Our research group studies how people with an amputation at or above the knee can steer a powered leg with their own muscle signals. We need a self-contained right leg with a powered knee and a powered ankle, built by us for our own experiments. Wearers will walk on floors, ramps and stairs in dry rooms, and sit down in it. It carries its own supply and controller, and reports shank load, shank movement, and each joint's angle, speed and current. Commands come by a four-wire CAN cable from an amplifier on the socket. Tilt must be adjustable on the finished leg, and wearing parts replaceable with hand tools.

We have a university workshop with machine tools, printers, welding and an electronics bench. Outside firms cast, forge, mould, laminate, cut sheet, erode, grind, heat-treat and coat.

| Need | Target or limit |
|---|---|
| Volume | 5 a year |
| Wearer | full push-off to 85 kg; structure to 115 kg (1130 N) |
| Knee torque, lasting / peak | 19 / 85 N m |
| Ankle torque, lasting / peak | 21 / 120 N m |
| Unloaded speed, knee / ankle | 550 / 490 °/s |
| Knee range | straight to 100° bent |
| Ankle range | 40° toes down, 30° toes up |
| Supply | 29.6 V, to suit our chargers; 1.7 h walking at 66 W |
| Mass, with battery and socket end | 4.9 kg |
| Knee axis to sole | at most 540 mm |
| Knee axis to socket face | at most 60 mm |
| Reach from socket axis | 80 mm inward, 100 mm outward |
| Foot length | at most 330 mm |
| Socket joint | standard pyramid; four M6 on a 36 mm square; 6° tilt every way |
| Power lost | knee under 56 N m sinks at 75 °/s or less |
| Parts and outside work | €20,000 a leg, no moulds |

**Design reasoning**

**What the joints ask of a motor**

The ankle's 120 N m at push-off is the hardest load, and its 490 °/s the hardest speed to combine with it. A 200 W brushless motor, 30 mm across and 64 mm long, gives 0.12 N m lasting, 0.7 N m peak and 16,500 rpm (99,000 °/s) unloaded. A ratio near 200 gives 99,000 / 200 = 495 °/s and, at 88% efficiency, 0.7 × 200 × 0.88 = 123 N m. The knee needs less torque and more speed, so about 178 suits it. One motor type serves both joints.

**Getting 200 to 1 into a shank**

A ball screw on a 40 mm crank loses leverage toward the ends of travel. Over 100° of knee bend it must push 85 / (0.04 × cos 50°) = 3.3 kN and needs 61 mm of stroke, plus nut and motor in line. Two of these leave little shank for a load sensor. Strain-wave reducers would fit round the joints, but two sets for this torque are among the dearest things the leg could hold. The cost limit decides against them.

Belts and chains are cheap and can be laid flat across the leg. Two stages would need 14:1 each. From a 7-tooth pinion that means about 99 teeth, a wheel 150 mm across at 4.76 mm pitch. I therefore use three stages:

- a four-rib belt at 6.08:1, quiet at motor speed;
- two 15H chains side by side, 7:50 at the knee and 7:56 at the ankle;
- a four-strand 25H chain, 9:37.

The totals are 178.4 and 199.9.

A single 15H chain would take 0.69 kN at the ankle's peak, more than I expect it to endure for long, and if it broke, the joint would give way undamped. Two, matched in length, bear 0.35 kN each. They run 7 mm apart on wheels with two rows of teeth. Each wheel is turned from one blank, with a parting tool for the 5 mm gap, and both rows are cut together so that they share the pull. The chains bend the 6.2 mm necks of the pulley shaft with about 5 N m, or 216 MPa, and 326 MPa at the 181 N m of the heaviest wearer, which 42CrMo4 bears as a single load.

**The last chain sets the drum**

The 37-tooth wheel has a pitch radius of 37.4 mm. At 120 N m its chain pulls 120 / 0.0374 = 3.2 kN, or 0.80 kN a strand. With its chain it measures 80.8 mm across, in a drum 82 mm inside. Strand for strand, a size 35 chain is stronger, but only about 23 teeth fit; 9:23 gives 2.6:1 and the motor would fall short.

The pinion is the weak point, because the chain's plates pass close over the shaft between the rows of teeth. Seven teeth leave under 9 mm for those necks. Nine allow 12.2 mm with a 5 mm bore, a section modulus of 173 mm³. The middle neck bears about 30.5 N m from the final chain, so 176 MPa. I make this shaft of 16MnCr5, case-hardened, with 0.8 mm fillets. Its four rows are wire-cut as one so that they share the pull.

The output sprocket is of 7075 with hard-anodised teeth, to save mass. The chain wheels are of 42CrMo4 with hardened teeth.

**Bearings beside the pull**

The final chain runs close to the drum bearing. At the ankle that bearing takes 3.2 kN × 53 / 64.3 = 2.6 kN from the chain and 0.3 kN from the wearer, so it is a 6203. The knee has a 6003 and each cheek a 6903. A needle bearing takes 2.0 kN at the pinion's end, where a ball bearing of that load would not fit the trough.

Each joint shaft is a 19 mm hexagon with a 14 mm bore. It carries torque to the output bracket without a key; a set screw takes up the bracket's play. At 120 N m its torsion is about 126 MPa.

**Taking up wear**

Fixed centres would let the chains slacken. The bearings of both intermediate shafts sit in eccentric cups, with 2 mm and 3 mm of throw and 140° slots. A forked pin spanner turns them. The motor sits 4 mm off centre in a round mount, which turns to tighten the belt.

**Shells for five legs a year**

Castings would save metal, but patterns and proving do not pay at this volume, and moulds are ruled out. Each unit is two 7075 shells milled from plate in two set-ups, with a third for the outer shell's side hole. The corners of the main walls have radii of 4.4 mm or more, for an 8 mm cutter; a step near the floor has 3.1 mm and takes a 6 mm one. The floors thin to 1.8 mm away from bearings and bosses. Drum covers and the socket's clamping plate are laser-cut 5052. Box, battery tray and socket end are sintered PA12, since their shapes need no tool.

**Reading the load**

A strain-gauged tube needs shank length and a sensitive amplifier. Instead, two 17 mm links join the knee and ankle units as a parallelogram. The wearer's weight squeezes a 20.4 mm urethane rod, and a Hall sensor reads the movement. Ten degrees of link swing give 3 mm. Steel pins turn in bronze bushes, whose flanges take side load.

**Tilting the socket close above the knee**

The 60 mm limit puts the pyramid directly on the knee bracket. The bracket is 42CrMo4; the adapter is hardened 420 stainless because its thin walls hold four M8 set screws. The drum hides the inner screw, so holes through drum, sprocket and cover admit a ball-end key with the knee straight or bent 78°.

**Stops and foot**

Two 8 mm pins in each output sprocket meet urethane pads half a degree past the range, then metal six degrees later.

The foot is a 9.5 mm plate of 7075 under a milled bracket, with a foam midsole and rubber outsole. With 1130 N at 160 mm ahead of the ankle, the lever from the bracket's edge is 126 mm: 142 N m on about 825 mm³, or 173 MPa. A thinner plate would save little and bend more.

**Supply, signals and a dead battery**

Eight lithium cells give 29.6 V and 118 Wh. Battery and electronics lie on the outer side, because the final chain's trough uses the inward room. The motor constant is 30 V / 1728 rad/s = 0.0174 N m/A, so 0.7 N m draws 40 A; the phase plugs take 60 A at peak.

A brake for each joint would add mass. When power fails, the board shorts the windings and the motors damp the joints.

Cables run outside with slack past the load cell. Those of the two motors and the battery lie in braided sleeves, and a tie on the box takes the pull of these three. Magnets on the joint shafts face small angle boards on the cheeks.

**Assembly and service**

The drum has no room to lift the final chain over its teeth. Joint shaft, drum cover and sprocket shaft therefore meet on the bench, receive the chain, and go into the inner shell together. Motor, belt and first chains follow, then the output bracket and outer shell. The final chain is tensioned first, then the first chains, then the belt. The units are joined by links and pins; foot, electronics, battery and socket end come last. For a new belt or final chain, the inner shell draws off its bearings. For new first chains the outer shell must come off; its cheek bearing sits tight, so a hand puller presses the joint shaft out.

**Check against the brief**

- Volume: met; no piece needs a mould.
- Push-off to 85 kg: not shown yet. The ankle's 123 N m rests on an assumed 88% efficiency and 120 N m needs 86%, so the drive's losses must be measured; if they are greater, the ankle needs a stronger motor.
- Structure to 115 kg: not yet shown in full, and to be tested. 1130 N at 160 mm is 181 N m, 1.51 times the push-off. That puts 190 MPa on the ankle shaft, 266 MPa on the pinion's middle neck and 181 / 0.0374 = 4.8 kN on the final chain, or 1.2 kN a strand, where size 25 breaks at about 3.5 kN. The drum bearing takes 4.8 × 53 / 64.3 + 0.3 = 4.3 kN of the 4.75 kN it may bear at rest. At the stops each pin takes 181 / (2 × 0.0265) = 3.4 kN, 7 mm out from its boss, and bends at 480 MPa, which hardened steel bears. The bearing has little to spare, and the same load 25 mm inward of the foot's middle uses it up, so I have to find a stronger one and room for it. The load cell isn't in these sums: at full swing its links stand 72 mm apart and, with the load 191 mm ahead of the spring, take about 1130 × 0.191 / 0.072 = 3.0 kN each. Its 5 mm pins must be calculated before release, as must notches and fatigue at the necks of both intermediate shafts. Each finished ankle also carries 1130 N on its toes on the bench before a wearer tries it.
- Knee torque: peak met, 110 N m available for 85. Lasting is 0.12 × 178.4 × 0.88 = 18.8 N m, a missed target by 1%.
- Ankle torque: 21.1 and 123 N m, open until the same measurement; the lasting 21 N m needs 87.5%. With no ankle spring, brisk walking exceeds the lasting figure and heats the winding. A cut in mid-step could cause a fall, so the controller reads the thermistor and lowers the current over several steps.
- Speeds: met at the motor's 30 V, 555 and 495 °/s; at the battery's nominal 29.6 V they are 547 and 489 °/s, missed by under 1%. More ratio would mend the knee's lasting torque but cost speed: will the group accept these small misses?
- Ranges: met, knee −5 to 115°, ankle 45° down and 36° up.
- Supply: 29.6 V, met. Running time is to be tested: 118 / 66 = 1.8 h, so 1.7 h takes 95% of the battery's charge. If the cells can't give that much, the leg needs a larger battery.
- Mass: missed. I estimate 5.8 kg; battery, motors and chains alone are 1.75 kg. The other 4 kg would have to lose 0.9 kg and leave the drive as strong: will the group accept a heavier leg?
- Knee to sole: met, 485 mm. Knee to socket face: met, 51.5 mm.
- Sideways reach: met, 69 mm inward and about 83 mm outward at the cables. The second 15H chain takes its 7 mm from the depth of the wells in the outer shells, so it adds nothing here.
- Foot length: met, about 297 mm.
- Socket joint: met, with 7° of tilt.
- Power lost: to be tested; I estimate 60 °/s.
- Readings and commands: to be tested with the first main board, which also carries the inertial sensor.
- Service with hand tools: to be tested; keys and a pin spanner should do for the belt and the final chain, and the first chains need a hand puller as well.
- Cost: not costed; parts and outside work have to be priced against the €20,000 before release. The standard chains, shared drive pieces and tool-free shapes serve it.

Chain life is the main weak spot. A bench run must show that the paired first chains endure their 0.35 kN each, or 0.52 kN at 181 N m, and the final chain's rating must be confirmed with its maker. A chain that falls short must give way to a stronger one, with wheels and shells to suit. All are wear parts. If both first chains of a joint break, or its belt or its final chain, it gives way undamped, so belt and final chain must endure the same bench run. The 11.4 mm motor pulley is small for a PH belt, so I order a belt approved for it, which a maker has still to confirm. The leg is not waterproof.

The ankle's stronger drum bearing, the sums for the load cell's pins and the shafts' necks, the bench run of chains and belt, the gradual current limit and the ankle's load test hold up the leg's release: nobody should walk on it without them.

design.py (build123d, millimetres) builds the pieces and their assembly, and ends with product, the parts list, where each made piece names the folder of its shop programs. Its other words: bodies: what moves as one, the first standing still; joins: how the copies of a body hold; joints: a tree, each at 0 in the pose drawn; stops: copies that meet at the end of a range; loops: pins that close a linkage; couples: gears, screws, belts and cables; cables: drawn only; order: each copy with the way it comes from, and how far; show: about six seconds of the product at work; stands: false if it is held, hung or bolted down; mounted: what a wall, door or bench holds; bends: pressed aside as the other moves; in_place: wound, tied or threaded where it sits; carries: the load of its use; yearly: how many are made in a year; spec: the ratings, loads, sizes and flows of such a product; drives: what moves each axis. Part 1 of 3:

FILE: design.py
"""Powered knee and ankle prosthesis, right leg: two belt-and-chain drives joined by a parallel-link load cell."""

import math
from types import SimpleNamespace

from build123d import *


# Shank coordinates: x from the ankle axis to the knee axis, y toward the calf, z toward the leg's outer side.
# An outline is a counter-clockwise list of circles (x, y, r) joined by tangents; a negative r is a hollow.


def polar(r, degrees, at=(0, 0)):
    return (at[0] + r * math.cos(math.radians(degrees)), at[1] + r * math.sin(math.radians(degrees)))


def pitch_radius(chain, teeth):
    return chain.pitch / 2 / math.sin(math.pi / teeth)


def centres(r1, r2, round1, round2, length):
    """Centre distance at which a loop of that length is taut on two wheels with these radii and circumferences."""
    c = length / 4
    for _ in range(40):
        a = math.asin((r1 - r2) / c)
        c += (length - 2 * c * math.cos(a) - round1 * (0.5 + a / math.pi) - round2 * (0.5 - a / math.pi)) / 2
    return c


def chain_centres(chain, teeth):
    return centres(pitch_radius(chain, teeth), pitch_radius(chain, chain.pinion), teeth * chain.pitch, chain.pinion * chain.pitch, chain.links * chain.pitch)


SHANK = 410
ANKLE_HEIGHT = 123.2
SHANK_PITCH = 35
KNEE_BEND, KNEE_RANGE = 78, (-5, 115)
ANKLE_BEND, ANKLE_RANGE = 36, (-45, 36)  # toes up is positive

# Levels across the leg
OUTER_Z = 14  # face of the outer shells
WELL_Z = 0  # floor of the well in each outer shell, which brings the shafts' bearings close to the chains
SEAM_Z = -22  # face of the drum covers, and the seam of the shells
LEDGE_Z = -23.5  # the shells seat on each other
INNER_Z = -48  # face of the inner shells
TROUGH_FLOOR_Z, TROUGH_Z = -55.5, -58  # the final chain runs in a trough that stands out from that face

# Shells
FLOOR, CHEEK = 1.8, 8
EDGE_RADIUS, EDGE_BREAK = 15, 1.5
STEP, STEP_DEPTH = 1.3, 10.2  # the wall thickens behind the rounded edge
SHELVES = [(5, 5.3), (8, 3.2), (10.5, FLOOR)]  # the floor follows that edge: so far in from the outline it is so thick
DECK = 7.5  # thickness of ribs and bosses
WELL_WALL, WELL_ROOM, LUG = 1.6, 0.5, 3.5
RIM, LIP_PLAY, SEAM = 1, 0.05, 0.1  # locating lip
EAR = 5
DRUM_RADIUS, DRUM_ROOM, NOSE_RADIUS = 43, 41, 20.5
TROUGH_END, ROOM_CORNER = 20.5, 4.4  # radii
SHELL_SCREW_Z, SHELL_THREAD_Z, SCREW_BOSS, COUNTERBORE = -28.5, -15.5, 4.4, 6
PEG_HOLE, PEG_DEPTH = 2, 3  # for a cosmetic cover
LEAD_IN, SMALL_LEAD_IN = 0.4, 0.3

# Drive
# The chains are greased, and are wear parts.
FINAL_CHAIN = SimpleNamespace(pitch=6.35, bush=3.3, between=3.18, plate=1, height=5.9, waist=4.3, rows=(-11.1, -3.7, 3.7, 11.1), tooth=2.9, pinion=9, links=48, z=-39.5)  # 25H-4, the heavy series of ANSI 25
FIRST_CHAIN = SimpleNamespace(pitch=4.7625, bush=2.48, between=3.18, plate=0.72, height=4.3, waist=3.2, rows=(-3.5, 3.5), tooth=2, pinion=7, links=62, z=-14.3)  # 15H, the heavy series of size 15: two separate chains side by side, drawn as one piece
OUTPUT_TEETH, KNEE_TEETH, ANKLE_TEETH = 37, 50, 56
BELT_LENGTH, BELT_Z, BELT_BACK = 289, -34.8, 1.4
RIB_PITCH, RIB_COUNT, GROOVE_DEPTH, GROOVE_TIP, GROOVE_ANGLE = 1.6, 4, 1.2, 0.4, 40  # ISO 9982 section PH
BELT_RATIO, BELT_CORD = 6.08, 0.8  # the ratio holds at the belt's cords, which run so far outside the pulleys
LARGE_PULLEY, PULLEY_WIDTH = 77.4, 8.2
SMALL_PULLEY = round((LARGE_PULLEY + 2 * BELT_CORD) / BELT_RATIO - 2 * BELT_CORD, 1)
FINAL_CENTRES = chain_centres(FINAL_CHAIN, OUTPUT_TEETH)
BELT_CENTRES = centres(LARGE_PULLEY / 2, SMALL_PULLEY / 2, math.pi * LARGE_PULLEY, math.pi * SMALL_PULLEY, BELT_LENGTH)
JOINT_BEARING = (17, 30, 7)  # 6903 in the cheek
JOINT_HEX, HEX_PLAY, WHEEL_HEX, WHEEL_PRESS = 19, 0.04, 12, 0.03
DRUM_BEARING_Z, DRUM_BOSS_Z, DRUM_BOSS = TROUGH_Z + 1.2, -47.8, 64.8
PINION_CUP_Z = TROUGH_FLOOR_Z - DECK  # face of the boss at the trough's end
HUB_Z = -20.5  # output sprocket and bracket meet here
LARGE_ECCENTRIC = SimpleNamespace(bearing=(10, 26, 8), throw=2, seat=33, depth=8, screws=19.5, flange=46, boss=19)  # 6000
PINION_ECCENTRIC = SimpleNamespace(bearing=(10, 14, 10), throw=LARGE_ECCENTRIC.throw, seat=25, depth=DECK, screws=16, flange=39, boss=15.5)  # needle bearing HK1010: 2 kN at push-off, C0 5.3 kN
SMALL_ECCENTRIC = SimpleNamespace(bearing=(7, 19, 6), throw=3, seat=28, depth=6, screws=17, flange=41, boss=16.5)  # 607
FLANGE, SLOT_ANGLE, SEAT_PLAY = 2, 140, 0.03
NEW_CHAIN = 50  # with new chains the cups stand so far before the middle of their slots; the rest takes up 1.5% of wear in both chains
RELIEF, PUNCH_HOLE = 0.7, 4  # the cup's floor clears the inner ring, and a punch drives the bearing out
THRUST_WASHER = (5.3, 10, 1)  # under the sprocket shaft's end
STOP_CIRCLE, STOP_PIN, STOP_PIN_LENGTH, STOP_TRACK = 26.5, 8, 20, 8.6  # two pins in the output sprocket run in tracks in the drum
STOP_PINS = (-15, 165)
STOP_PAD, STOP_PAD_LENGTH, STOP_PAD_THICK, STOP_PAD_HOLLOW = 8.4, 8, 5, 6  # width, length along the track, thickness, radius of its face
STOP_PAD_Z = DRUM_BOSS_Z - STOP_PAD_THICK
STOP_MARGIN, STOP_SQUEEZE = 0.5, 6  # degrees from the range's end to the pads, and on to the metal
PULLEY_SEAT, PULLEY_FLAT, PULLEY_SCREW_Z = 10, 4.2, -28

# Motors and their mounts
MOTOR_D, MOTOR_LENGTH, MOTOR_Z = 30, 64, -22
MOTOR_SHAFT, MOTOR_FLAT, MOTOR_PILOT, MOTOR_HOLES, MOTOR_SCREW_Z = 5, 2, 14, 11, -28.6
COLLAR, MOTOR_THROW, SLEEVE, SLEEVE_Z = 45, 4, 35, 40
MOUNT_PLATE, MOUNT_WAIST, MOUNT_LANDS, MOUNT_LOCK_Z = 3, 33, (-15, 11), -18
MOTOR_MAGNET = (13.5, 9, 55)  # diameter, from, to
MOTOR_CAP = 26
MOTOR_BACK_HOLES, MOTOR_BACK_HOLE = [(10, 0), (-10, 0)], 2

# Load cell
FRONT_PIVOT, REAR_PIVOT = (229, -40), (177, 54)  # on the ankle unit
LINK, LINK_ANGLE = 17, 67
FRONT_TOP, REAR_TOP = polar(LINK, LINK_ANGLE, FRONT_PIVOT), polar(LINK, LINK_ANGLE, REAR_PIVOT)  # on the knee unit
LINK_PIN, BUSH, BUSH_BORE = 5, 7, 5.04
BUSH_FLANGE = (10, 1)  # takes the side load
LINK_SWING, LINK_RADIUS, LINK_THICK, LINK_WEB, LINK_PLAY = 10, 6, 6, 4, 0.05  # a link is two plates on one web
PIN_PLAY, PIN_FLAT, PIN_SCREW = 0.01, (2.15, 3.4), 3  # the pins slide in, and a set screw bears on a flat of each
FRONT_SCREWS, REAR_SCREWS = (157, 247), (157, 127)  # directions of a link's upper and lower set screw
FINGER, FINGER_ANGLE, FINGER_TIP, FINGER_PIN = 16.5, -2, 2, 3
FINGER_STOPS = [polar(FINGER_TIP + FINGER_PIN / 2 + 0.01, a + side, polar(FINGER, a, REAR_TOP)) for a, side in ((FINGER_ANGLE, -72), (FINGER_ANGLE + LINK_SWING, 78))]
SPRING_AT, SPRING_SEAT, SPRING_D = (190, 31), 10, 20.4
LOAD_BOARD, LOAD_BOARD_AT, LOAD_HOLES, LOAD_SENSOR = (26, 18), (192, 27), [(-10, -4.5), (-10, 4.5)], (10, 5.5)
LOAD_MAGNET, LOAD_MAGNET_SEAT, LOAD_THREAD = (204.5, 33), 4.05, 4
ANGLE_BOARD, ANGLE_HOLES = 29, [(-12, 12), (12, -12)]
SMALL_BOARD_THICK, SPACER = 1, 2


def cup_seat(shaft, size, stage, side):
    """Where the cup stands whose bearing holds this shaft, which it moves along the stage's direction."""
    throw = stage + side * (90 + NEW_CHAIN)
    centre = polar(-size.throw, throw, shaft)
    return SimpleNamespace(at=centre, size=size, stage=stage, turn=throw + 90, screws=[polar(size.screws, stage + a, centre) for a in (90, -90)])


def drive_line(joint, teeth, final, first, belt, throw):
    """The four axes of a drive from the directions of its three stages, and the centre of its motor's collar."""
    sprocket = polar(FINAL_CENTRES, final, joint)
    pulley = polar(chain_centres(FIRST_CHAIN, teeth), first, sprocket)
    motor = polar(BELT_CENTRES, belt, pulley)
    return SimpleNamespace(joint=joint, teeth=teeth, final=final, first=first, belt=belt, throw=throw, sprocket=sprocket, pulley=pulley, motor=motor, collar=polar(MOTOR_THROW, throw + 180, motor),
                           seats={outer: [cup_seat(sprocket, size, final, -1), cup_seat(pulley, SMALL_ECCENTRIC, first, 1)] for outer, size in ((True, LARGE_ECCENTRIC), (False, PINION_ECCENTRIC))})


def inside(by, *circles):
    return [(x, y, r - by) for x, y, r in circles]


# Ankle unit
A = drive_line((0, 0), ANKLE_TEETH, final=1, first=9, belt=-22.7, throw=82)
A.bearing = (17, 40, 12)  # 6203 in the drum: 3 kN at push-off, C0 4.75 kN
A.turn, A.swing = ANKLE_BEND - 90, [a - 90 for a in ANKLE_RANGE]  # of the foot against the shank
A.screws = [(39, -36.2), (38, 38), (163.5, 55), (197.3, 8.8), (211.5, -40)]
A.fork = 10  # inner face of the cheek
A.lock, A.lock_wall = -22, 6.5  # the mount's set screw
A.pegs = [(7, 22), (9, -21), (168, -32), A.screws[3]]
A.bulge, A.shin, A.calf, A.ring, A.brow = (*A.sprocket, 49.5), (143, -137, -100), (133.7, 12.9, 50), (*A.collar, 25), (186, -4, 21)
A.waists = [(26, 66, -25), (27, -64, -25)]
A.drum = [A.waists[0], (*A.joint, DRUM_RADIUS), A.waists[1]]
A.end = [(31, 34.7, 6.5), (31, -32.6, 6.5)]
A.head = [A.ring, (*A.screws[4], 4.6), (*polar(24.5, A.lock, A.collar), 4.5), A.ring, A.brow, (*SPRING_AT, -SPRING_SEAT), (183.5, 44, 3), (*REAR_PIVOT, -7.2), (*A.screws[2], 6)]
A.ears = [A.ring, (*FRONT_PIVOT, 7), (232, -23, -10), A.ring, A.brow, (199, 24, -8), (*REAR_PIVOT, 8)]
A.front, A.back = [A.bulge, A.shin], [A.calf, A.bulge]
A.head_flare = [(150, -77.5, -40), (215, -75, 20), (250, 0, 30), (215, 85, 20), (150, 104, -40.5)]  # the rounded edges run out toward the ears
A.cheek_flare = [(52, 68, -20), (10, 70, 18), (10, -70, 18), (54, -66, -20)]  # and toward the cheek
A.cheek = [(*A.joint, NOSE_RADIUS), (34, -30, 6), (42, 0, 6), (34, 31, 6)]
A.outer_room = [*inside(2, A.bulge, A.shin), (169.3, -33.3, ROOM_CORNER), (*A.collar, -24.6), (185.5, 11.5, 6.6), (*SPRING_AT, -12.2), (175.2, 39.6, ROOM_CORNER), (*A.screws[2], -LUG), (155.5, 55, ROOM_CORNER), *inside(2, A.calf, A.bulge),
                (46.5, 38.6, ROOM_CORNER), (*A.screws[1], -LUG), (31, 34, ROOM_CORNER), (31, -32.5, ROOM_CORNER), (*A.screws[0], -LUG), (47.5, -36.6, ROOM_CORNER)]
A.inner_room = [(*A.joint, DRUM_ROOM), (*A.screws[0], -SCREW_BOSS), (49, -37, ROOM_CORNER), *inside(2, A.bulge, A.shin), *inside(2, A.ring), (*A.screws[3], -3.9), (*SPRING_AT, -11.4), (172, 39, 6.8), (*A.screws[2], -SCREW_BOSS),
                (154.5, 55, ROOM_CORNER), *inside(2, A.calf, A.bulge), (48, 39, ROOM_CORNER), (*A.screws[1], -SCREW_BOSS)]
A.cheek_pegs = A.pegs[:2]
A.wells = {True: [], False: []}
A.floors = {True: [[*inside(by, A.bulge, A.shin), (162.5, by - 32, 5.5), (*A.collar, -26.2), (184.5, 11.5, 5.3), (*SPRING_AT, -13.8), (169, 36.5, 5.5), *inside(by, A.calf, A.bulge), (33.5, 25, 5.3), (33.5, -23, 5.3)]
                   for by, _ in SHELVES],
            False: [[*inside(by, (77, 1.9, 49.5), A.shin), (*A.collar, 18), (*A.screws[3], -6), (*SPRING_AT, -13.5), (169, 37, 6), *inside(by, A.calf)] for by, _ in SHELVES]}
A.key_holes = []
A.cover = (43, 0)  # the drum cover reaches this far, in this direction
A.pivots, A.board = [FRONT_PIVOT, REAR_PIVOT], 0

A.body, A.plan = ({outer: A.front + head + A.back + (A.end if outer else A.drum) for outer in (True, False)} for head in (A.head, A.ears))
A.dome = {outer: [A.bulge] + A.head_flare + [A.calf] + (A.cheek_flare if outer else [A.bulge] + A.drum) for outer in (True, False)}

# Knee unit
K = drive_line((SHANK, 0), KNEE_TEETH, final=195.5, first=152.5, belt=139.6, throw=207)
K.bearing = (17, 35, 10)  # 6003 in the drum: 2.3 kN on a stair, C0 3.25 kN
K.turn, K.swing = KNEE_BEND - 90, [a - 90 for a in KNEE_RANGE]  # of the thigh against the shank
K.screws = [(357.7, 20.4), (380, -45.7), (247.5, -28.5), (212, 33), (256, 68)]
K.fork = 22
K.lock, K.lock_wall = 33, 6.8
K.pegs = [(364, 21.7), (401, -34), (281, 53.5), K.screws[2]]
K.bulge, K.shin, K.calf, K.ring = (*K.sprocket, 45), (254, -97, -63), (*K.pulley, 46.5), (*K.collar, 24.7)
K.waists = [(414, -145, -100), (353, 66, -41)]
K.drum = [K.waists[0], (*K.joint, DRUM_RADIUS), K.waists[1]]
K.end = [K.waists[0], (392, -38, 9), (*K.pegs[0], 4.6), K.waists[1]]
K.head = [K.ring, (203, 39, 4), (*SPRING_AT, -SPRING_SEAT), (201, 21, 3.5), (214, 11, -7), K.calf, (*FRONT_TOP, -7.2), (*K.screws[2], 4.7)]
K.ears = [K.ring, (*REAR_TOP, 6.5), (191, 52, -8), (201, 21, 3.5), (214, 11, -7), (*FRONT_TOP, 7), (*K.screws[2], 4.7)]
K.front, K.back = [K.shin, K.bulge], [K.calf]
K.head_flare = [(285, 105, -40), (210, 100, 20), (160, 50, 30), (225, -75, 20), (272, -60, -22)]
K.cheek_flare = [(359, -82, -20), (410, -70, 20), (380, 60, 20), (334, 51.5, -18)]
K.cheek = [(*K.joint, NOSE_RADIUS), (362, 21.5, 4.8), (*K.sprocket, -39), (396, -39.5, 5)]
K.outer_room = [*inside(2, K.bulge, K.waists[0]), (371.5, -47, ROOM_CORNER), (*K.screws[1], -LUG), (392, -38, 6.5), (365, 15, ROOM_CORNER), (*K.screws[0], -LUG), *inside(2, K.waists[1], K.calf), (262.3, 61.5, 5.5), (*K.collar, -24.6), (*K.screws[3], -LUG),
                (205.7, 24.5, ROOM_CORNER), (214, 11, -9.2), *inside(2.5, K.calf), (*K.screws[2], -5.5), (258, -27.5, ROOM_CORNER), *inside(2, K.shin)]
K.inner_room = [(*K.joint, DRUM_ROOM), (*K.screws[0], -SCREW_BOSS), *inside(2, K.waists[1], K.calf), (264, 61.8, ROOM_CORNER), (*K.screws[4], -SCREW_BOSS), *inside(2, K.ring), (*K.screws[3], -SCREW_BOSS),
                (218, 23.8, ROOM_CORNER), (214, 11, -9), *inside(2, K.calf), (*K.screws[2], -5.5), (258, -27.5, ROOM_CORNER), *inside(2, K.shin, K.bulge), (*K.screws[1], -SCREW_BOSS)]
K.cheek_pegs = K.pegs[:2]
K.wells = {True: [(206, 40, 8)], False: [(206.5, 25.2, 11), (206, 40, 8)]}  # drilled for lightness
K.floors = {True: [[*inside(by, K.bulge), (367, -44, 5.3), (*K.screws[1], -5.2), (390.3, -36, 5.3), (366.5, 7, 5.3), *inside(by, K.cheek_flare[-1], K.calf), (260, 52, 5.5), (*K.collar, -26.2), (224, 24, 5.3), *inside(SHELVES[-1][0], K.calf),
                    *inside(by, K.shin)] for by, _ in SHELVES],
            False: [[*inside(by, (337, -19, 45), K.waists[1], K.calf), (*K.screws[4], -6.5), *inside(4, K.ring), *inside(by, K.calf, K.shin)] for by, _ in SHELVES]}
K.key_holes = [0, KNEE_BEND]  # standing and sitting, a ball-end 4 mm key reaches the pyramid's inner screw through drum, sprocket and cover
KEY_IN_DRUM, KEY_IN_COVER = (22.6, 8), (28.5, 12)  # circle and diameter
K.cover = (48, 200)
K.pivots, K.board = [FRONT_TOP, REAR_TOP], 213
K.body, K.plan = ({outer: K.front + (K.end if outer else K.drum) + K.back + head for outer in (True, False)} for head in (K.head, K.ears))
K.dome = {outer: [K.bulge] + (K.cheek_flare if outer else K.drum) + K.back + K.head_flare for outer in (True, False)}

# Electronics box, in its own frame
BOX_TURN = 6.5
BOX, BOX_AT, BOX_CORNER = (153, 86), (95.5, -2), 6
BOX_FLOOR_Z, BOX_SPLIT_Z, BOX_TOP_Z, PRINT_WALL = OUTER_Z + 4.5, OUTER_Z + 12, OUTER_Z + 28, 1.6
BOX_SCREWS, BOX_LOBE, BOX_SCREW_Z = [(23, -22.5), (169, -22.5), (100, 38), (105, -42)], 6, OUTER_Z + 20
BOX_FEET = [polar(cup.size.flange / 2 + 5.5, cup.stage + side, cup.at) for cup in A.seats[True] for side in (90, -90)]
VENTS, VENT_PITCH, VENT, VENTS_AT = 18, 6.5, (2.6, 28), (100.75, -2)
ROUND_SOCKET_AT, ROUND_SOCKET, ELBOW_PLUG = (57, 22), 15, 11
ROUND_OPENINGS, ROUND_OPENING = [(115, -32.5), (153.5, -26)], 9
GREEN_LAMP, YELLOW_LAMP, RED_LAMP = (37.5, -17), (45.5, -6.5), (110.5, -3)
MAIN_BOARD, MAIN_BOARD_AT, MAIN_BOARD_Z, MAIN_BOARD_THICK = (135, 75), (95.5, -2), OUTER_Z + 9.5, 1.6
NOTCH = 5  # clears the cover's screws
MAIN_HOLES = [(44, 31), (44, -35), (82, -35), (134.5, 31.5), (158.5, -20)]
HALL_PLUGS, PHASE_PLUGS, SUPPLY_PLUG = [(98, -34), (145, -34)], [(121, -34), (120, 28)], (153.5, 23)  # ankle, knee
PHASE_PINS, SUPPLY_PINS = SimpleNamespace(pitch=6.5, hole=2.9), SimpleNamespace(pitch=7.2, hole=4.5)  # MR60 and XT60
ANGLE_PLUGS, LOAD_PLUG = [((33, 22), 90), ((145.7, 32), 0)], (157.8, 32)
TIE_AT, TIE, TIE_SLOT, SLEEVED = (167.5, 15.8), (3.6, 1.2), (4.8, 1.6), 7.5  # a tie takes the pull of three sleeved cables off their plugs
BOX_WINDOWS = [*((at, (19.5, 8)) for at in HALL_PLUGS), *((at, (23, 9.5)) for at in PHASE_PLUGS), ((146, 27), (34, 17)), ((33, 17), (8, 30))]

# Battery and its tray, in the battery's frame
BATTERY_AT, BATTERY_TURN = (294, -6.7), -27
BATTERY, CELLS = (128, 50, 44), 8
TRAY_Z, TRAY_RIM, TRAY_END = OUTER_Z + 5.8, 10, 34
BATTERY_Z = TRAY_Z + PRINT_WALL
TRAY_SCREWS = [(-41, -30), (-23, -30), (46, 37.5)]
TRAY_REST, TRAY_THREAD = (46, -22), 5.2
TRAY = [(-63, -24, 3), (-41, -30, 5), (-23, -30, 5), (70, -21, 6), (92, 0, 5), (76, 22, 6), (46, 37.5, 5), (6, 34, 3), (-63, 24, 3)]
STRAP, STRAP_X, TAB, TAB_X, WEBBING = 30, 17, 26, -16, 1.6
BATTERY_PLUG, BATTERY_PLUG_AT, BATTERY_PLUG_Z = (15.6, 8.2, 24), (84, 10), BATTERY_Z + 20  # the XT60 lies across the tray; its fixed half sits on a pedestal
PEDESTAL = (14, 10)
CHARGING_PLUG, CHARGING_PLUG_AT, CHARGING_PLUG_TURN = (10.2, 5.2, 12.4), (105, -14, 56), -45  # XT30
WRAP, WRAP_AT, WRAP_TURN = (4.5, 13, 36), (62, 8, BATTERY_Z + BATTERY[2] + 7), -6  # wound tight round the signal cable: bore, diameter, length
WRAP_TAIL, WRAP_TAIL_TURN = (26, 5), 20

# The ends of the motors' cables, knee and ankle; a tie shuts each sleeve at the middle point
MOTOR_LEADS = [[(255, 79, 50), (237, 76, 46), (230, 68, 45)], [(220, -12, 66), (202, -24, 49), (196, -26, MOTOR_Z + MOTOR_LENGTH)]]
SLEEVE_TIE, SLEEVE_TIE_HEAD = (SLEEVED, SLEEVED + 2, 2.5), 4

# Thigh: y up the thigh, x forward. The pyramid and the four-hole face are the prosthetic standard.
HUB_RADIUS, BRACKET_PLAY, HUB_SCREW = 17.5, 0.7, 5
KNEE_HUB, KNEE_WEB = 25, 14
THIGH_Z = 1.3  # the adapter tilts 7 degrees every way between drum and cheek
DOME_RADIUS, DOME_LAND, DOME_Y, SHOULDER_Y = 25, 12.5, 25, 18.5
PYRAMID, PYRAMID_Y, PYRAMID_ANGLE, PYRAMID_ROOT, PYRAMID_CORNER = 16, 37, 15, 3.1, 4
PYRAMID_SCREW, PYRAMID_SCREW_LENGTH = 8, 14
SET_SCREW_Y = 32.5  # where the set screws meet the pyramid: high enough for a key to pass the cheek and the drum's bearing
ADAPTER, ADAPTER_Y, FLUTE = 36, (21.5, 46.5), (22.3, 5.3)
ADAPTER_POCKET, ADAPTER_BORE = (24.6, 8), (31, 42)  # width and corner radius; diameter and floor
THROAT_Y, THROAT_ANGLE = 33, 20  # from here down the pocket narrows with the pyramid, so that the wall bears set screws at 15 N m
ADAPTER_FLANGE, FLANGE_THICK, FOUR_HOLES = 46, 5, 36
SOCKET = [(47.5, 52, 10), (54.5, 68, 24), (65, 84, 38), (80, 96, 46), (96, 102, 50)]  # height, width, corner radius
SOCKET_WALL, SOCKET_FLOOR, SOCKET_PLATE = 3.5, 8, (48, 3)
SOCKET_SLEEVE = (6.4, 10)  # the screws clamp metal, not the socket's floor
SIGNAL_PLUG_AT, SIGNAL_PLUG_TURN, SIGNAL_PLUG = (37.5, 42, 34), -20, 9

# Foot: x forward, z up, origin on the ankle axis
PLATE_TOP, PLATE_THICK, PLATE_TAPER_X, PLATE_SLOPE = -46.5, 9.5, 40, 2.5  # 1130 N on the toes bend it with 175 MPa
PLATE = [(-54, 0, 25), (118, -4, 28), (160, 4, 30), (120, 6, 28), (25, 228, -202)]
PLATE_POCKETS, PLATE_SKIN = [((-53, 0), (32, 36)), ((-2, -1), (22, 34))], 2  # from below
SOLE = [(-58, 0, 34), (115, -8, 36), (164, 5, 39), (120, 8, 36), (25, 238, -205)]
SOLE_Z, OUTSOLE, TOE_ROCKER, HEEL_ROCKER = -75, 3, (112, 290), (-58, 110)  # rockers: where each begins, radius
HEEL_PAD, HEEL_PAD_THICK = [(-57, 0, 31), (-46, -22, 9), (-46, 22, 9)], 6.5
TOE_PAD, TOE_PAD_THICK, TOE_PAD_SLOPE = [(126, -29, 11), (162, 5, 37), (126, 29, 11)], 13, 4
PAD_RADIUS, SOLE_EDGE = 6, 3
SOLE_SEAM, SOLE_SEAM_Z = 0.8, -58  # the midsole steps in along its side
FOOT_BRACKET = [(0, 0, HUB_RADIUS), (-66, -8, -47.5), (-32.5, PLATE_TOP + 1.5, 1.5), (32.5, PLATE_TOP + 1.5, 1.5), (66, -8, -47.5)]
FOOT_POCKET = [(-11, -19.5, 5.5), (-10, -36.5, 5.5), (10, -36.5, 5.5), (11, -19.5, 5.5), (0, 0, -14.3)]
FLARE_RADIUS, FLARE = 46, 8
FOOT_BOLTS, FOOT_THREAD = (40, 17), 13
BOLT_ACCESS = 11.5  # the foot's bolts come out through the sole

CORE = {2: 1.6, 3: 2.5, 4: 3.3, 5: 4.2, 6: 5, 8: 6.8}  # tap drills
CLEAR = {2: 2.4, 3: 3.4, 6: 6.6}
PRESS, CUP_PLAY = 0.02, 0.01
JOURNAL_FIT = {7: 0.008, 10: 0.008, 17: 0.01}  # m5, by the bearing's bore
JOINT_SEAT = JOINT_BEARING[1] - PRESS  # N7; the drum's seat is H7, so that the inner shell draws off its bearings for a change of belt or chain


# ---------------------------------------------------------------- Sketches and features

CUT = Mode.SUBTRACT


def outline(circles, grow=0):
    circles = [(x, y, r + grow) for x, y, r in circles]
    pairs = list(zip(circles, circles[1:] + circles[:1]))
    normals = [math.degrees(math.atan2(b[1] - a[1], b[0] - a[0]) - math.acos((a[2] - b[2]) / math.dist(a[:2], b[:2]))) for a, b in pairs]
    with BuildSketch(mode=Mode.PRIVATE) as sketch:
        with BuildLine():
            for k, (a, b) in enumerate(pairs):
                enter, leave = normals[k - 1], normals[k]
                sweep = (leave - enter) % 360 if a[2] > 0 else -((enter - leave) % 360)
                ThreePointArc(polar(a[2], enter, a), polar(a[2], enter + sweep / 2, a), polar(a[2], leave, a))
                Line(polar(a[2], leave, a), polar(b[2], leave, b))
        make_face()
    return sketch.sketch


def slab(sketch, z0, z1, mode=Mode.ADD):
    """The sketch extruded from level z0 to level z1."""
    return extrude(Pos(0, 0, z0) * sketch, z1 - z0, dir=(0, 0, 1), mode=mode)


def rounds(places, d, z0, z1, mode=Mode.ADD):
    with Locations(*[(x, y, (z0 + z1) / 2) for x, y in places]):
        Cylinder(d / 2, abs(z1 - z0), mode=mode)


def section(points):
    with BuildSketch(mode=Mode.PRIVATE) as sketch:
        with BuildLine():
            Polyline(*points, close=True)
        make_face()
    return sketch.sketch


def turned(profile, at=(0, 0), mode=Mode.ADD):
    """A profile of (radius, z) revolved about the z axis through at."""
    revolve(Pos(*at) * (Plane.XZ * section(profile)), Axis((*at, 0), (0, 0, 1)), mode=mode)


def seat(at, d, mouth, floor, lead=LEAD_IN):
    """A bore with a lead-in at its mouth."""
    inward = math.copysign(lead, floor - mouth)
    turned([(0, mouth), (d / 2 + lead, mouth), (d / 2, mouth + inward), (d / 2, floor), (0, floor)], at, CUT)


def tapped(places, size, mouth, end):
    """Blind threads, drilled on past their end."""
    rounds(places, size, mouth, end, CUT)
    rounds(places, CORE[size], end, end + math.copysign(size / 2, end - mouth), CUT)


def side_hole(start, way, d, depth):
    with Locations(Plane(start, z_dir=way)):
        Cylinder(d / 2, depth, align=(Align.CENTER, Align.CENTER, Align.MIN), mode=CUT)


def hexagon(across):
    with BuildSketch(mode=Mode.PRIVATE) as sketch:
        RegularPolygon(across / 2, 6, major_radius=False)
    return sketch.sketch


def rounded_box(at, size, radius):
    with BuildSketch(mode=Mode.PRIVATE) as sketch:
        with Locations(at):
            RectangleRounded(*size, radius)
    return sketch.sketch


def arc_slot(at, radius, start, sweep, width):
    with BuildSketch(mode=Mode.PRIVATE) as sketch:
        with BuildLine(mode=Mode.PRIVATE) as path:
            CenterArc(at, radius, start, sweep)
        SlotArc(path.edge(), width)
    return sketch.sketch


def windows(inner, outer, spokes, width, radius):
    """The openings between the spokes of a wheel."""
    with BuildSketch(mode=Mode.PRIVATE) as sketch:
        Circle(outer)
        Circle(inner, mode=CUT)
        with PolarLocations(outer, spokes):
            Rectangle(2 * outer, width, mode=CUT)
        fillet([v for v in sketch.vertices() if len({e for e in sketch.edges().filter_by(GeomType.LINE) if v in e.vertices()})], radius)
    return sketch.sketch


def in_frame(point, origin, turn):
    """A point of a frame that lies at origin and is turned so far."""
    return polar(math.hypot(*point), math.degrees(math.atan2(point[1], point[0])) + turn, origin)


def rounded_slab(sketch, z0, z1, radius):
    """A slab whose edge at z1 is rounded."""
    with BuildPart(mode=Mode.PRIVATE) as part:
        slab(sketch, z0, z1)
        fillet(part.edges().group_by(Axis.Z)[-1 if z1 > z0 else 0], radius)
    return part.part


# ---------------------------------------------------------------- Shells

TRAY_HOLES = [in_frame(p, BATTERY_AT, BATTERY_TURN) for p in TRAY_SCREWS]
LOAD_BOARD_HOLES = [in_frame(p, LOAD_BOARD_AT, BOX_TURN) for p in LOAD_HOLES]


def along_track(length):
    return math.degrees(length / STOP_CIRCLE)


def pad_places(unit):
    """Where a pin meets each pad, and which way it is turning."""
    return [(pin + end + way * STOP_MARGIN, way) for pin in STOP_PINS for end, way in zip(unit.swing, (-1, 1))]


def stop_track(unit, pin, over):
    start, end = unit.swing
    return arc_slot(unit.joint, STOP_CIRCLE, pin + start - over, end - start + 2 * over, STOP_TRACK)


def key_holes(unit, circle):
    return [polar(circle, a, unit.joint) for a in unit.key_holes]


def well_outline(unit, grow=0):
    return outline([(*cup.at, cup.size.flange / 2 + WELL_ROOM) for cup in unit.seats[True]], grow)


def trough_outline(unit, grow=0):
    return outline([(*unit.joint, DRUM_RADIUS), (*unit.seats[False][0].at, TROUGH_END)], grow)


def cup_faces(outer):
    """The levels on which the flanges lie, at the sprocket shaft and at the pulley shaft."""
    return (WELL_Z, WELL_Z) if outer else (PINION_CUP_Z, INNER_Z)


def open_threads(unit):
    """The threads for box and tray that go through the floor."""
    return BOX_FEET if unit is A else TRAY_HOLES[1:]


def board_holes(unit):
    return [in_frame(p, unit.joint, unit.board) for p in ANGLE_HOLES]


def cover_zone(unit):
    """All that lies on the joint's side of the drum cover's end."""
    reach, way = unit.cover
    return Pos(*unit.joint) * Rot(0, 0, way) * section([(-60, -70), (reach, -70), (reach, 70), (-60, 70)])


def shell_features(unit, outer):
    """What both halves of a unit share: the rounded body with its ears, its room and the shafts' seats."""
    face, out = (OUTER_Z, 1) if outer else (INNER_Z, -1)
    joint_face = SEAM_Z if outer else SEAM_Z - SEAM
    room = unit.outer_room if outer else unit.inner_room
    slab(outline(unit.body[outer]), joint_face, face - out * EAR)
    add(rounded_slab(outline(unit.plan[outer]), face - out * EAR, face, EDGE_BREAK))
    add(rounded_slab(outline(unit.dome[outer], 0.3), joint_face - out, face + out * 0.02, EDGE_RADIUS), mode=Mode.INTERSECT)
    if outer:
        add(rounded_slab(outline(unit.cheek), unit.fork, unit.fork + CHEEK, EDGE_BREAK))
        if unit.fork > face:
            slab(outline(unit.cheek) & outline(unit.body[outer]), face - EDGE_BREAK, unit.fork)  # the cheek's root
        slab(outline(unit.body[False], -RIM - LIP_PLAY) - cover_zone(unit), LEDGE_Z, joint_face)  # lip
    else:
        slab(outline(unit.body[False], -RIM), LEDGE_Z, joint_face, CUT)  # rebate for lip and drum cover
        add(rounded_slab(trough_outline(unit), face + EDGE_RADIUS, TROUGH_Z, EDGE_BREAK))
    slab(outline(room), LEDGE_Z, face - out * STEP_DEPTH, CUT)
    slab(outline(room, -STEP), face - out * STEP_DEPTH, face - out * DECK, CUT)
    for floor, (_, thick) in zip(unit.floors[outer], SHELVES):
        slab(outline(floor) & outline(room, -STEP), face - out * DECK, face - out * thick, CUT)
    if outer:
        for thread in BOX_FEET if unit is A else TRAY_HOLES[2:]:  # a pad on the well's wall carries each
            cup = min(unit.seats[outer], key=lambda cup: math.dist(cup.at, thread))
            slab(outline([(*cup.at, cup.size.flange / 2 + WELL_ROOM + WELL_WALL), (*thread, LUG)]), face - SHELVES[0][1], face - FLOOR)
        slab(well_outline(unit, WELL_WALL), WELL_Z - FLOOR, face)
        slab(well_outline(unit), WELL_Z, face, CUT)
    else:
        slab(trough_outline(unit, DRUM_ROOM - DRUM_RADIUS), face + STEP_DEPTH, TROUGH_FLOOR_Z, CUT)
    for cup, mouth in zip(unit.seats[outer], cup_faces(outer)):
        boss, end = (*cup.at, cup.size.boss), mouth - out * cup.size.depth
        slab(outline([boss, (*cup.screws[0], LUG), boss, (*cup.screws[1], LUG)]), mouth, end)
        seat(cup.at, cup.size.seat, mouth, end)
        rounds(cup.screws, 3, mouth, end, CUT)
    for x, y, d in unit.wells[outer]:
        rounds([(x, y)], d, LEDGE_Z, face - out * DECK, CUT)
    for at in unit.pivots:
        seat(at, BUSH, face - out * EAR, face, SMALL_LEAD_IN)
    if unit is K:
        rounds(FINGER_STOPS, FINGER_PIN - PRESS, face, face - out * EAR, CUT)


def outer_shell(unit):
    cheek_top = unit.fork + CHEEK
    with BuildPart() as shell:
        shell_features(unit, True)
        seat(unit.joint, JOINT_SEAT, unit.fork, unit.fork + JOINT_BEARING[2])
        rounds([unit.joint], JOINT_BEARING[1] - 5, unit.fork, cheek_top, CUT)
        seat(unit.collar, COLLAR, LEDGE_Z, OUTER_Z)
        side_hole((*unit.collar, MOUNT_LOCK_Z), (*polar(1, unit.lock), 0), 4, COLLAR / 2 + unit.lock_wall + 4)
        tapped(unit.screws, 3, LEDGE_Z, SHELL_THREAD_Z)
        rounds(board_holes(unit), 2, unit.fork, cheek_top, CUT)
        for at in unit.pegs:
            top = cheek_top if at in unit.cheek_pegs else OUTER_Z
            rounds([at], PEG_HOLE, top - PEG_DEPTH, top, CUT)
        rounds(open_threads(unit), 3, OUTER_Z, OUTER_Z - DECK, CUT)
        if unit is A:
            tapped(LOAD_BOARD_HOLES, 2, OUTER_Z, OUTER_Z - LOAD_THREAD)
        else:
            tapped(TRAY_HOLES[:1], 3, OUTER_Z, OUTER_Z - TRAY_THREAD)
            rounds([LOAD_MAGNET], LOAD_MAGNET_SEAT, OUTER_Z - 1, OUTER_Z, CUT)
    return shell.part


def inner_shell(unit):
    with BuildPart() as shell:
        shell_features(unit, False)
        rounds([unit.joint], DRUM_BOSS, TROUGH_FLOOR_Z, DRUM_BOSS_Z)
        seat(unit.joint, unit.bearing[1] + CUP_PLAY, DRUM_BOSS_Z, DRUM_BEARING_Z)
        rounds([unit.joint], unit.bearing[1] - 5, TROUGH_Z, DRUM_BOSS_Z, CUT)
        for pin in STOP_PINS:
            slab(stop_track(unit, pin, STOP_MARGIN + along_track(STOP_PAD_LENGTH)), DRUM_BOSS_Z, STOP_PAD_Z, CUT)  # a pad lies in each end
            slab(stop_track(unit, pin, STOP_MARGIN + STOP_SQUEEZE), STOP_PAD_Z, TROUGH_Z + FLOOR, CUT)  # these ends take the wearer's weight
        if unit.key_holes:
            rounds(key_holes(unit, KEY_IN_DRUM[0]), KEY_IN_DRUM[1], TROUGH_Z, DRUM_BOSS_Z, CUT)
        rounds(unit.screws, CLEAR[3], INNER_Z, LEDGE_Z, CUT)
        rounds(unit.screws, COUNTERBORE, INNER_Z, SHELL_SCREW_Z, CUT)
    return shell.part


def make_ankle_outer_shell():
    return outer_shell(A)


def make_ankle_inner_shell():
    return inner_shell(A)


def make_knee_outer_shell():
    return outer_shell(K)


def make_knee_inner_shell():
    return inner_shell(K)


def cover_outline(unit):
    with BuildSketch(mode=Mode.PRIVATE) as sketch:
        add(outline(unit.body[False], -RIM - 0.2))
        add(Pos(*polar(-0.3, unit.cover[1])) * cover_zone(unit), mode=Mode.INTERSECT)
        with Locations(unit.joint):
            Circle(SPROCKET_HUB / 2 + 0.6, mode=CUT)
        with Locations(*unit.screws[:2]):
            Circle(CLEAR[3] / 2, mode=CUT)
        for at in key_holes(unit, KEY_IN_COVER[0]):
            with Locations(at):
                Circle(KEY_IN_COVER[1] / 2, mode=CUT)
    return Pos(-unit.joint[0], 0) * sketch.sketch


def make_ankle_drum_cover():
    with BuildPart() as cover:
        slab(cover_outline(A), 0, SEAM_Z - LEDGE_Z)
    return cover.part


def make_knee_drum_cover():
    with BuildPart() as cover:
        slab(cover_outline(K), 0, SEAM_Z - LEDGE_Z)
    return cover.part


# ---------------------------------------------------------------- Drive

SPROCKET_HUB, SPROCKET_RIM, SPROCKET_GROOVE = 28, 32.8, 34.2
SPROCKET_WEB, PIN_BOSS, WINDOW_CORNER = (-40.8, -37.5), 9, 3.3  # the web stands under the middle of the chain
PIN_BOSS_Z, SPROCKET_HUB_Z = -47.3, -44.3  # the drum's boss and bearing reach in under the rim as far as these
SPROCKET_HOLES, SPROCKET_HOLE = [polar(25, a) for a in (30, 90, 210, 270)], 10
STOP_PLACES = [polar(STOP_CIRCLE, a) for a in STOP_PINS]
PIN_BOSSES = [polar(A.bearing[1] / 2 + 0.5 + PIN_BOSS, a) for a in STOP_PINS]  # lobes on the rim, just clear of the drum's bearing
WHEEL_HUB, WHEEL_SHOULDER, WHEEL_DISC, WHEEL_PILOT, WHEEL_LEAD_IN = 20, 15.2, 21, 11.5, 0.6
WHEEL_HUB_Z = (-23.2, WELL_Z - LARGE_ECCENTRIC.depth)  # between the shaft's collar and its bearing
WHEEL_SCREWS, WHEEL_HOLE = [polar(15.5, a) for a in range(30, 360, 120)], 5.5  # they hold the wheel while its teeth are cut
PINION_TOOTH = 2.2  # narrow, so that the chain's plates pass beside the necks' fillets
ROWS, PINION_ROWS = ([(FINAL_CHAIN.z + row - tooth / 2, FINAL_CHAIN.z + row + tooth / 2) for row in FINAL_CHAIN.rows] for tooth in (FINAL_CHAIN.tooth, PINION_TOOTH))
SMALL_PINION_TOOTH = 2.8  # it guides the first chains
WHEEL_ROWS, SMALL_PINION_ROWS = ([(FIRST_CHAIN.z + row - tooth / 2, FIRST_CHAIN.z + row + tooth / 2) for row in FIRST_CHAIN.rows] for tooth in (FIRST_CHAIN.tooth, SMALL_PINION_TOOTH))
WHEEL_Z = (WHEEL_ROWS[0][0], WHEEL_ROWS[-1][1])
PULLEY_Z = (BELT_Z - PULLEY_WIDTH / 2, BELT_Z + PULLEY_WIDTH / 2)
PULLEY_HUB, PULLEY_HUB_Z, PULLEY_RIM, PULLEY_WEB = 20, -25, 36, 2
MOTOR_PULLEY_HUB, MOTOR_PULLEY_STEP, MOTOR_PULLEY_TOP = 15, PULLEY_Z[1] - 0.5, MOTOR_Z - MOUNT_PLATE - 0.6
GROOVES = [BELT_Z + (k - (RIB_COUNT - 1) / 2) * RIB_PITCH for k in range(RIB_COUNT)]
END_PLAY, SHAFT_BORE, SHAFT_END = 0.1, 14, 2
HOLDER_SEAT, HOLDER, MAGNET_SEAT = (12, 3), (11.9, 5.7), (6.05, 3)  # diameter and depth; aluminium keeps the magnet's field out of the steel shaft
HEX_PILOT, HEX_LEAD_IN, SPANNER_HOLE = JOINT_HEX - 1, 1, 3
TAPER = 0.35  # the teeth narrow toward their tips
NECK, NECK_FILLET, NECK_Z, NECK_BORE = 6.1, 0.8, (-54.5, -24.1), 5  # the chain's plates pass over the sprocket shaft's necks
SMALL_NECK, SMALL_FILLET, SMALL_NECK_Z = 3.1, 0.5, (-21.7, -6.9)  # the same on the pulley shaft


def tip_radius(chain, teeth):
    return round(pitch_radius(chain, teeth) * math.cos(math.pi / teeth) + 0.33 * chain.pitch, 1)


def tooth_form(chain, teeth):
    """Seats for the bushes, the first on the x axis, and flanks struck from the neighbouring seats."""
    seat_r, pins = 0.505 * chain.bush + 0.06, [Vector(polar(pitch_radius(chain, teeth), 360 * k / teeth)) for k in range(teeth)]
    with BuildSketch(mode=Mode.PRIVATE) as sketch:
        with BuildLine():
            for before, pin, after in zip(pins[-1:] + pins, pins, pins[1:] + pins[:1]):
                along, out = (after - pin).normalized(), (after + pin).normalized()
                flank = chain.pitch - seat_r
                tip = (pin + after) / 2 + out * math.sqrt(flank**2 - (chain.pitch / 2) ** 2)
                ThreePointArc(pin + (before - pin).normalized() * seat_r, pin - pin.normalized() * seat_r, pin + along * seat_r)
                RadiusArc(pin + along * seat_r, tip, -flank)
                RadiusArc(tip, after - along * seat_r, -flank)
        make_face()
    return sketch.sketch


def cut_teeth(chain, teeth, z0, z1):
    with BuildSketch(mode=Mode.PRIVATE) as gaps:
        Circle(pitch_radius(chain, teeth) + chain.pitch)
        add(tooth_form(chain, teeth), mode=CUT)
    slab(gaps.sketch, z0, z1, CUT)


def tooth_row(r, z0, z1):
    return [(r - 1.4, z0), (r, z0 + TAPER), (r, z1 - TAPER), (r - 1.4, z1)]


def tooth_rows(r, root, rows):
    return [p for z0, z1 in rows for p in ((root, z0), *tooth_row(r, z0, z1), (root, z1))]

def grooved(r, depth=GROOVE_DEPTH):
    half = GROOVE_TIP / 2 + GROOVE_DEPTH * math.tan(math.radians(GROOVE_ANGLE / 2))
    tip = half - depth * math.tan(math.radians(GROOVE_ANGLE / 2))
    return [p for z in GROOVES for p in ((r, z - half), (r - depth, z - tip), (r - depth, z + tip), (r, z + half))]


def journal(bearing, end, shoulder):
    """From the chamfered end of a shaft to the shoulder behind its bearing."""
    r = (bearing[0] + JOURNAL_FIT[bearing[0]]) / 2
    return [(r - LEAD_IN, end), (r, end + math.copysign(LEAD_IN, shoulder - end)), (r, shoulder)]


def output_sprocket_profile():
    r, hub = tip_radius(FINAL_CHAIN, OUTPUT_TEETH), SPROCKET_HUB / 2
    return [*tooth_rows(r, SPROCKET_GROOVE, ROWS)[1:-1], (hub, ROWS[-1][1]), (hub, HUB_Z - LEAD_IN), (hub - LEAD_IN, HUB_Z)]


def sprocket_recess():
    with BuildSketch(mode=Mode.PRIVATE) as sketch:
        Circle(SPROCKET_RIM)
        with Locations(*PIN_BOSSES):
            Circle(PIN_BOSS, mode=CUT)
        fillet([v for v in sketch.vertices() if math.isclose(v.center().length, SPROCKET_RIM) and any(math.isclose(math.dist((v.X, v.Y), p), PIN_BOSS) for p in PIN_BOSSES)], WINDOW_CORNER)
    return sketch.sketch


def make_output_sprocket():
    back, front = ROWS[0][0], ROWS[-1][1]
    with BuildPart() as sprocket:
        turned([(0, back), *output_sprocket_profile(), (0, HUB_Z)])
        cut_teeth(FINAL_CHAIN, OUTPUT_TEETH, back, front)
        for z0, z1 in ((back, PIN_BOSS_Z), (SPROCKET_WEB[1], front)):
            rounds([(0, 0)], 2 * SPROCKET_RIM, z0, z1, CUT)
        slab(sprocket_recess(), PIN_BOSS_Z, SPROCKET_WEB[0], CUT)
        rounds([(0, 0)], SPROCKET_HUB, SPROCKET_HUB_Z, front)
        rounds(SPROCKET_HOLES, SPROCKET_HOLE, *SPROCKET_WEB, CUT)
        rounds(STOP_PLACES, STOP_PIN - PRESS, back, front, CUT)
        slab(hexagon(JOINT_HEX - PRESS), back, HUB_Z, CUT)
        seat((0, 0), HEX_PILOT, HUB_Z, back, HEX_LEAD_IN)
    return sprocket.part


def shaft_top(unit):
    return unit.fork + JOINT_BEARING[2] - 0.2


def joint_shaft_profile(unit):
    low, high, corner = DRUM_BEARING_Z + unit.bearing[2], unit.fork - END_PLAY, JOINT_HEX / math.sqrt(3) + 0.5
    return [*journal(unit.bearing, DRUM_BEARING_Z + 0.2, low), (JOINT_HEX / 2 - 0.1, low), (corner, low + 2), (corner, high - 2), (JOINT_HEX / 2 - 0.1, high), *journal(JOINT_BEARING, shaft_top(unit), high)[::-1]]


def joint_shaft(unit):
    profile, top = joint_shaft_profile(unit), shaft_top(unit)
    with BuildPart() as shaft:
        turned([(0, profile[0][1]), *profile, (0, top)])
        slab(hexagon(JOINT_HEX), TROUGH_Z, top, Mode.INTERSECT)
        rounds([(0, 0)], SHAFT_BORE, TROUGH_Z, unit.fork - SHAFT_END, CUT)
        rounds([(0, 0)], HOLDER_SEAT[0], top - HOLDER_SEAT[1], top, CUT)
    return shaft.part


def make_knee_shaft():
    return joint_shaft(K)


def make_ankle_shaft():
    return joint_shaft(A)


def make_magnet_holder():
    (d, length), (bore, depth) = HOLDER, MAGNET_SEAT
    with BuildPart() as holder:
        turned([(0, 0), (d / 2, 0), (d / 2, length - SMALL_LEAD_IN), (d / 2 - SMALL_LEAD_IN, length), (bore / 2, length), (bore / 2, length - depth), (0, length - depth)])
    return holder.part


def proud(size):
    """How far the bearing in this eccentric stands beyond the shell's face."""
    return size.bearing[2] - size.depth


WASHER_Z = PINION_CUP_Z - proud(PINION_ECCENTRIC) - RELIEF


def sprocket_shaft_profile():
    r, race, end = tip_radius(FINAL_CHAIN, FINAL_CHAIN.pinion), PINION_ECCENTRIC.bearing[0] / 2, WASHER_Z + THRUST_WASHER[2] + 2 * END_PLAY
    (low, high), collar, corner = WHEEL_HUB_Z, 7.4, 6.8
    rows = tooth_rows(r, NECK, PINION_ROWS)
    return [(race - LEAD_IN, end), (race, end + LEAD_IN), (race, NECK_Z[0]), (NECK, NECK_Z[0]), *rows, (NECK, NECK_Z[1]), (collar, NECK_Z[1]), (collar, low),
            (corner, low), (corner, high - HEX_LEAD_IN), (corner - HEX_LEAD_IN, high), *journal(LARGE_ECCENTRIC.bearing, WELL_Z - 0.2, high)[::-1]]


def round_corners(shaft, corners, radius):
    """corners: points (radius, z) of the shaft's profile."""
    fillet(shaft.edges().filter_by(GeomType.CIRCLE).filter_by(lambda e: any(math.dist((e.radius, e.arc_center.Z), p) < 0.001 for p in corners)), radius)


def make_sprocket_shaft():
    profile = sprocket_shaft_profile()
    with BuildPart() as shaft:
        turned([(0, profile[0][1]), *profile, (0, profile[-1][1])])
        round_corners(shaft, [profile[2], *(p for p in profile[4:] if p[0] == NECK)], NECK_FILLET)
        cut_teeth(FINAL_CHAIN, FINAL_CHAIN.pinion, PINION_ROWS[0][0], PINION_ROWS[-1][1])
        slab(hexagon(20) - hexagon(WHEEL_HEX + WHEEL_PRESS), *WHEEL_HUB_Z, CUT)
        rounds([(0, 0)], NECK_BORE, WASHER_Z, WELL_Z, CUT)
    return shaft.part


def pulley_shaft_profile():
    bearing, r, body, collar, fit = SMALL_ECCENTRIC.bearing, tip_radius(FIRST_CHAIN, FIRST_CHAIN.pinion), 5.75, 4.75, PULLEY_SEAT / 2 - 0.015
    low, high = INNER_Z + bearing[2], WELL_Z - bearing[2] - END_PLAY
    return [*journal(bearing, INNER_Z + 0.2, low), (fit - 0.3, low), (fit, low + 0.3), (fit, PULLEY_HUB_Z), (body, PULLEY_HUB_Z), (body, SMALL_NECK_Z[0]), (SMALL_NECK, SMALL_NECK_Z[0]),
            *tooth_rows(r, SMALL_NECK, SMALL_PINION_ROWS), (SMALL_NECK, SMALL_NECK_Z[1]), (collar, SMALL_NECK_Z[1]), (collar, high), *journal(bearing, WELL_Z - 0.2, high)[::-1]]


def make_pulley_shaft():
    profile = pulley_shaft_profile()
    with BuildPart() as shaft:
        turned([(0, profile[0][1]), *profile, (0, profile[-1][1])])
        round_corners(shaft, [p for p in profile if p[0] == SMALL_NECK], SMALL_FILLET)
        cut_teeth(FIRST_CHAIN, FIRST_CHAIN.pinion, SMALL_PINION_ROWS[0][0], WELL_Z)  # the gaps run out through the bearing's collar
        slab(section([(PULLEY_FLAT, -6), (6, -6), (6, 6), (PULLEY_FLAT, 6)]), INNER_Z, PULLEY_HUB_Z, CUT)
    return shaft.part


def chain_wheel_profile(teeth):
    hub, shoulder = WHEEL_HUB / 2, WHEEL_SHOULDER / 2
    return [(hub, WHEEL_HUB_Z[0]), *tooth_rows(tip_radius(FIRST_CHAIN, teeth), hub, WHEEL_ROWS)[:-1], (shoulder, WHEEL_Z[1]), (shoulder, WHEEL_HUB_Z[1])]


def chain_wheel(teeth):
    with BuildPart() as wheel:
        turned([(0, WHEEL_HUB_Z[0]), *chain_wheel_profile(teeth), (0, WHEEL_HUB_Z[1])])
        cut_teeth(FIRST_CHAIN, teeth, *WHEEL_Z)
        slab(windows(WHEEL_DISC, round(pitch_radius(FIRST_CHAIN, teeth) - 5), 6, 5, WINDOW_CORNER), *WHEEL_Z, CUT)
        rounds(WHEEL_SCREWS, WHEEL_HOLE, *WHEEL_Z, CUT)
        slab(hexagon(WHEEL_HEX), *WHEEL_HUB_Z, CUT)
        seat((0, 0), WHEEL_PILOT, *WHEEL_HUB_Z[::-1], WHEEL_LEAD_IN)
    return wheel.part


def make_knee_chain_wheel():
    return chain_wheel(KNEE_TEETH)


def make_ankle_chain_wheel():
    return chain_wheel(ANKLE_TEETH)


def make_large_pulley():
    r, hub = LARGE_PULLEY / 2, PULLEY_HUB / 2
    with BuildPart() as pulley:
        turned([(0, PULLEY_Z[0]), (r, PULLEY_Z[0]), *grooved(r), (r, PULLEY_Z[1]), (PULLEY_RIM, PULLEY_Z[1]), (PULLEY_RIM, PULLEY_Z[0] + PULLEY_WEB), (hub, PULLEY_Z[0] + PULLEY_WEB), (hub, PULLEY_HUB_Z), (0, PULLEY_HUB_Z)])
        slab(windows(hub + 3, PULLEY_RIM - 1, 5, 5, WINDOW_CORNER), *PULLEY_Z, CUT)
        seat((0, 0), PULLEY_SEAT, PULLEY_HUB_Z, PULLEY_Z[0], SMALL_LEAD_IN)
        side_hole((0, 0, PULLEY_SCREW_Z), (1, 0, 0), 4, hub + 1)
    return pulley.part


def make_motor_pulley():
    r, hub, top = SMALL_PULLEY / 2, MOTOR_PULLEY_HUB / 2, MOTOR_PULLEY_TOP
    with BuildPart() as pulley:
        turned([(0, PULLEY_Z[0]), (r, PULLEY_Z[0]), *grooved(r), (r, MOTOR_PULLEY_STEP), (hub, MOTOR_PULLEY_STEP), (hub, top), (0, top)])
        seat((0, 0), MOTOR_SHAFT, top, PULLEY_Z[0], SMALL_LEAD_IN)
        side_hole((0, 0, MOTOR_SCREW_Z), (1, 0, 0), 4, hub + 1)
    return pulley.part


def eccentric_profile(size):
    r, rim, top = (size.seat - SEAT_PLAY) / 2, size.flange / 2, proud(size) + FLANGE
    cap = [(r, FLANGE), (r, top - LEAD_IN), (r - LEAD_IN, top)] if proud(size) else []
    return [(r - LEAD_IN, -size.depth), (r, LEAD_IN - size.depth), (r, 0), (rim, 0), (rim, FLANGE - LEAD_IN), (rim - LEAD_IN, FLANGE), *cap]


def cup_bore(size):
    """The needle bearing is pressed in; the ball bearings slide."""
    return size.bearing[1] + (-PRESS if size is PINION_ECCENTRIC else CUP_PLAY)


def eccentric(size):
    """A flanged cup that holds a bearing off centre; the flange lies on z = 0. A forked pin spanner turns both cups of a shaft as one."""
    bearing_at, floor = (0, -size.throw), proud(size)
    top = floor + FLANGE
    with BuildPart() as cup:
        turned([(0, -size.depth), *eccentric_profile(size), (0, top)])
        seat(bearing_at, cup_bore(size), -size.depth, floor)
        rounds([bearing_at], size.bearing[1] - 3.5, floor, floor + RELIEF, CUT)
        rounds([bearing_at], PUNCH_HOLE, floor, top, CUT)
        for side in (90, -90):
            slab(arc_slot((0, 0), size.screws, side - SLOT_ANGLE / 2, SLOT_ANGLE, CLEAR[3]), 0, FLANGE, CUT)
        rounds([(size.screws, 0), (-size.screws, 0)], SPANNER_HOLE, 0, FLANGE, CUT)
    return cup.part


def make_large_eccentric():
    return eccentric(LARGE_ECCENTRIC)


def make_pinion_eccentric():
    return eccentric(PINION_ECCENTRIC)


def make_small_eccentric():
    return eccentric(SMALL_ECCENTRIC)


MOTOR_SCREWS = [polar(MOTOR_HOLES, a) for a in range(0, 360, 120)]
MOUNT_TOOL_AT, MOUNT_TOOL_HOLE, MOUNT_FOOT, MOTOR_BORE, SLEEVE_CHAMFER, COUNTERSINK = (-18, 0), 4, 40, MOTOR_D + 0.1, 0.6, 6.8


def make_motor_mount():
    """The collars turn about the origin; the motor lies MOTOR_THROW along x."""
    r, bottom, motor = COLLAR / 2 - SEAT_PLAY / 2, MOTOR_Z - MOUNT_PLATE, (MOTOR_THROW, 0)
    with BuildPart() as mount:
        turned([(0, bottom), (MOUNT_FOOT / 2, bottom), (MOUNT_FOOT / 2, LEDGE_Z), (r, LEDGE_Z), (r, MOUNT_LANDS[0] - LEAD_IN), (r - LEAD_IN, MOUNT_LANDS[0]), (0, MOUNT_LANDS[0])])
        turned([(0, MOUNT_LANDS[1]), (r, MOUNT_LANDS[1]), (r, OUTER_Z - LEAD_IN), (r - LEAD_IN, OUTER_Z), (0, OUTER_Z)])
        rounds([motor], MOUNT_WAIST, *MOUNT_LANDS)
        turned([(0, OUTER_Z), (SLEEVE / 2, OUTER_Z), (SLEEVE / 2, SLEEVE_Z - SLEEVE_CHAMFER), (SLEEVE / 2 - SLEEVE_CHAMFER, SLEEVE_Z), (0, SLEEVE_Z)], motor)
        seat(motor, MOTOR_BORE, SLEEVE_Z, MOTOR_Z)
        rounds([motor], MOTOR_PILOT, bottom, MOTOR_Z, CUT)
        with Locations(*[Location((MOTOR_THROW + x, y, bottom), (180, 0, 0)) for x, y in MOTOR_SCREWS]):
            CounterSinkHole(CLEAR[3] / 2, COUNTERSINK / 2, MOUNT_PLATE, 90)
        rounds([MOUNT_TOOL_AT], MOUNT_TOOL_HOLE, MOUNT_LANDS[1], OUTER_Z, CUT)
    return mount.part


def make_stop_pad():
    """About the joint's axis: a pin on the x axis touches its hollow face, and its round back fills the end of the track."""
    with BuildPart() as pad:
        with BuildSketch():
            add(arc_slot((0, 0), STOP_CIRCLE, 0, along_track(STOP_PAD_LENGTH + (STOP_TRACK - STOP_PAD) / 2), STOP_PAD))
            with Locations((STOP_CIRCLE, STOP_PIN / 2 - STOP_PAD_HOLLOW)):
                Circle(STOP_PAD_HOLLOW, mode=CUT)
        extrude(amount=STOP_PAD_THICK / 2, both=True)
    return pad.part


# ---------------------------------------------------------------- Load cell

PIN_LENGTH = OUTER_Z - INNER_Z
SPRING_LENGTH = PIN_LENGTH - 2 * EAR - 1
LINK_Z = INNER_Z + EAR + BUSH_FLANGE[1] + LINK_PLAY
LINK_WIDTH = PIN_LENGTH - 2 * (LINK_Z - INNER_Z)
PIN_SCREW_Z = LINK_Z + LINK_WIDTH - LINK_THICK / 2
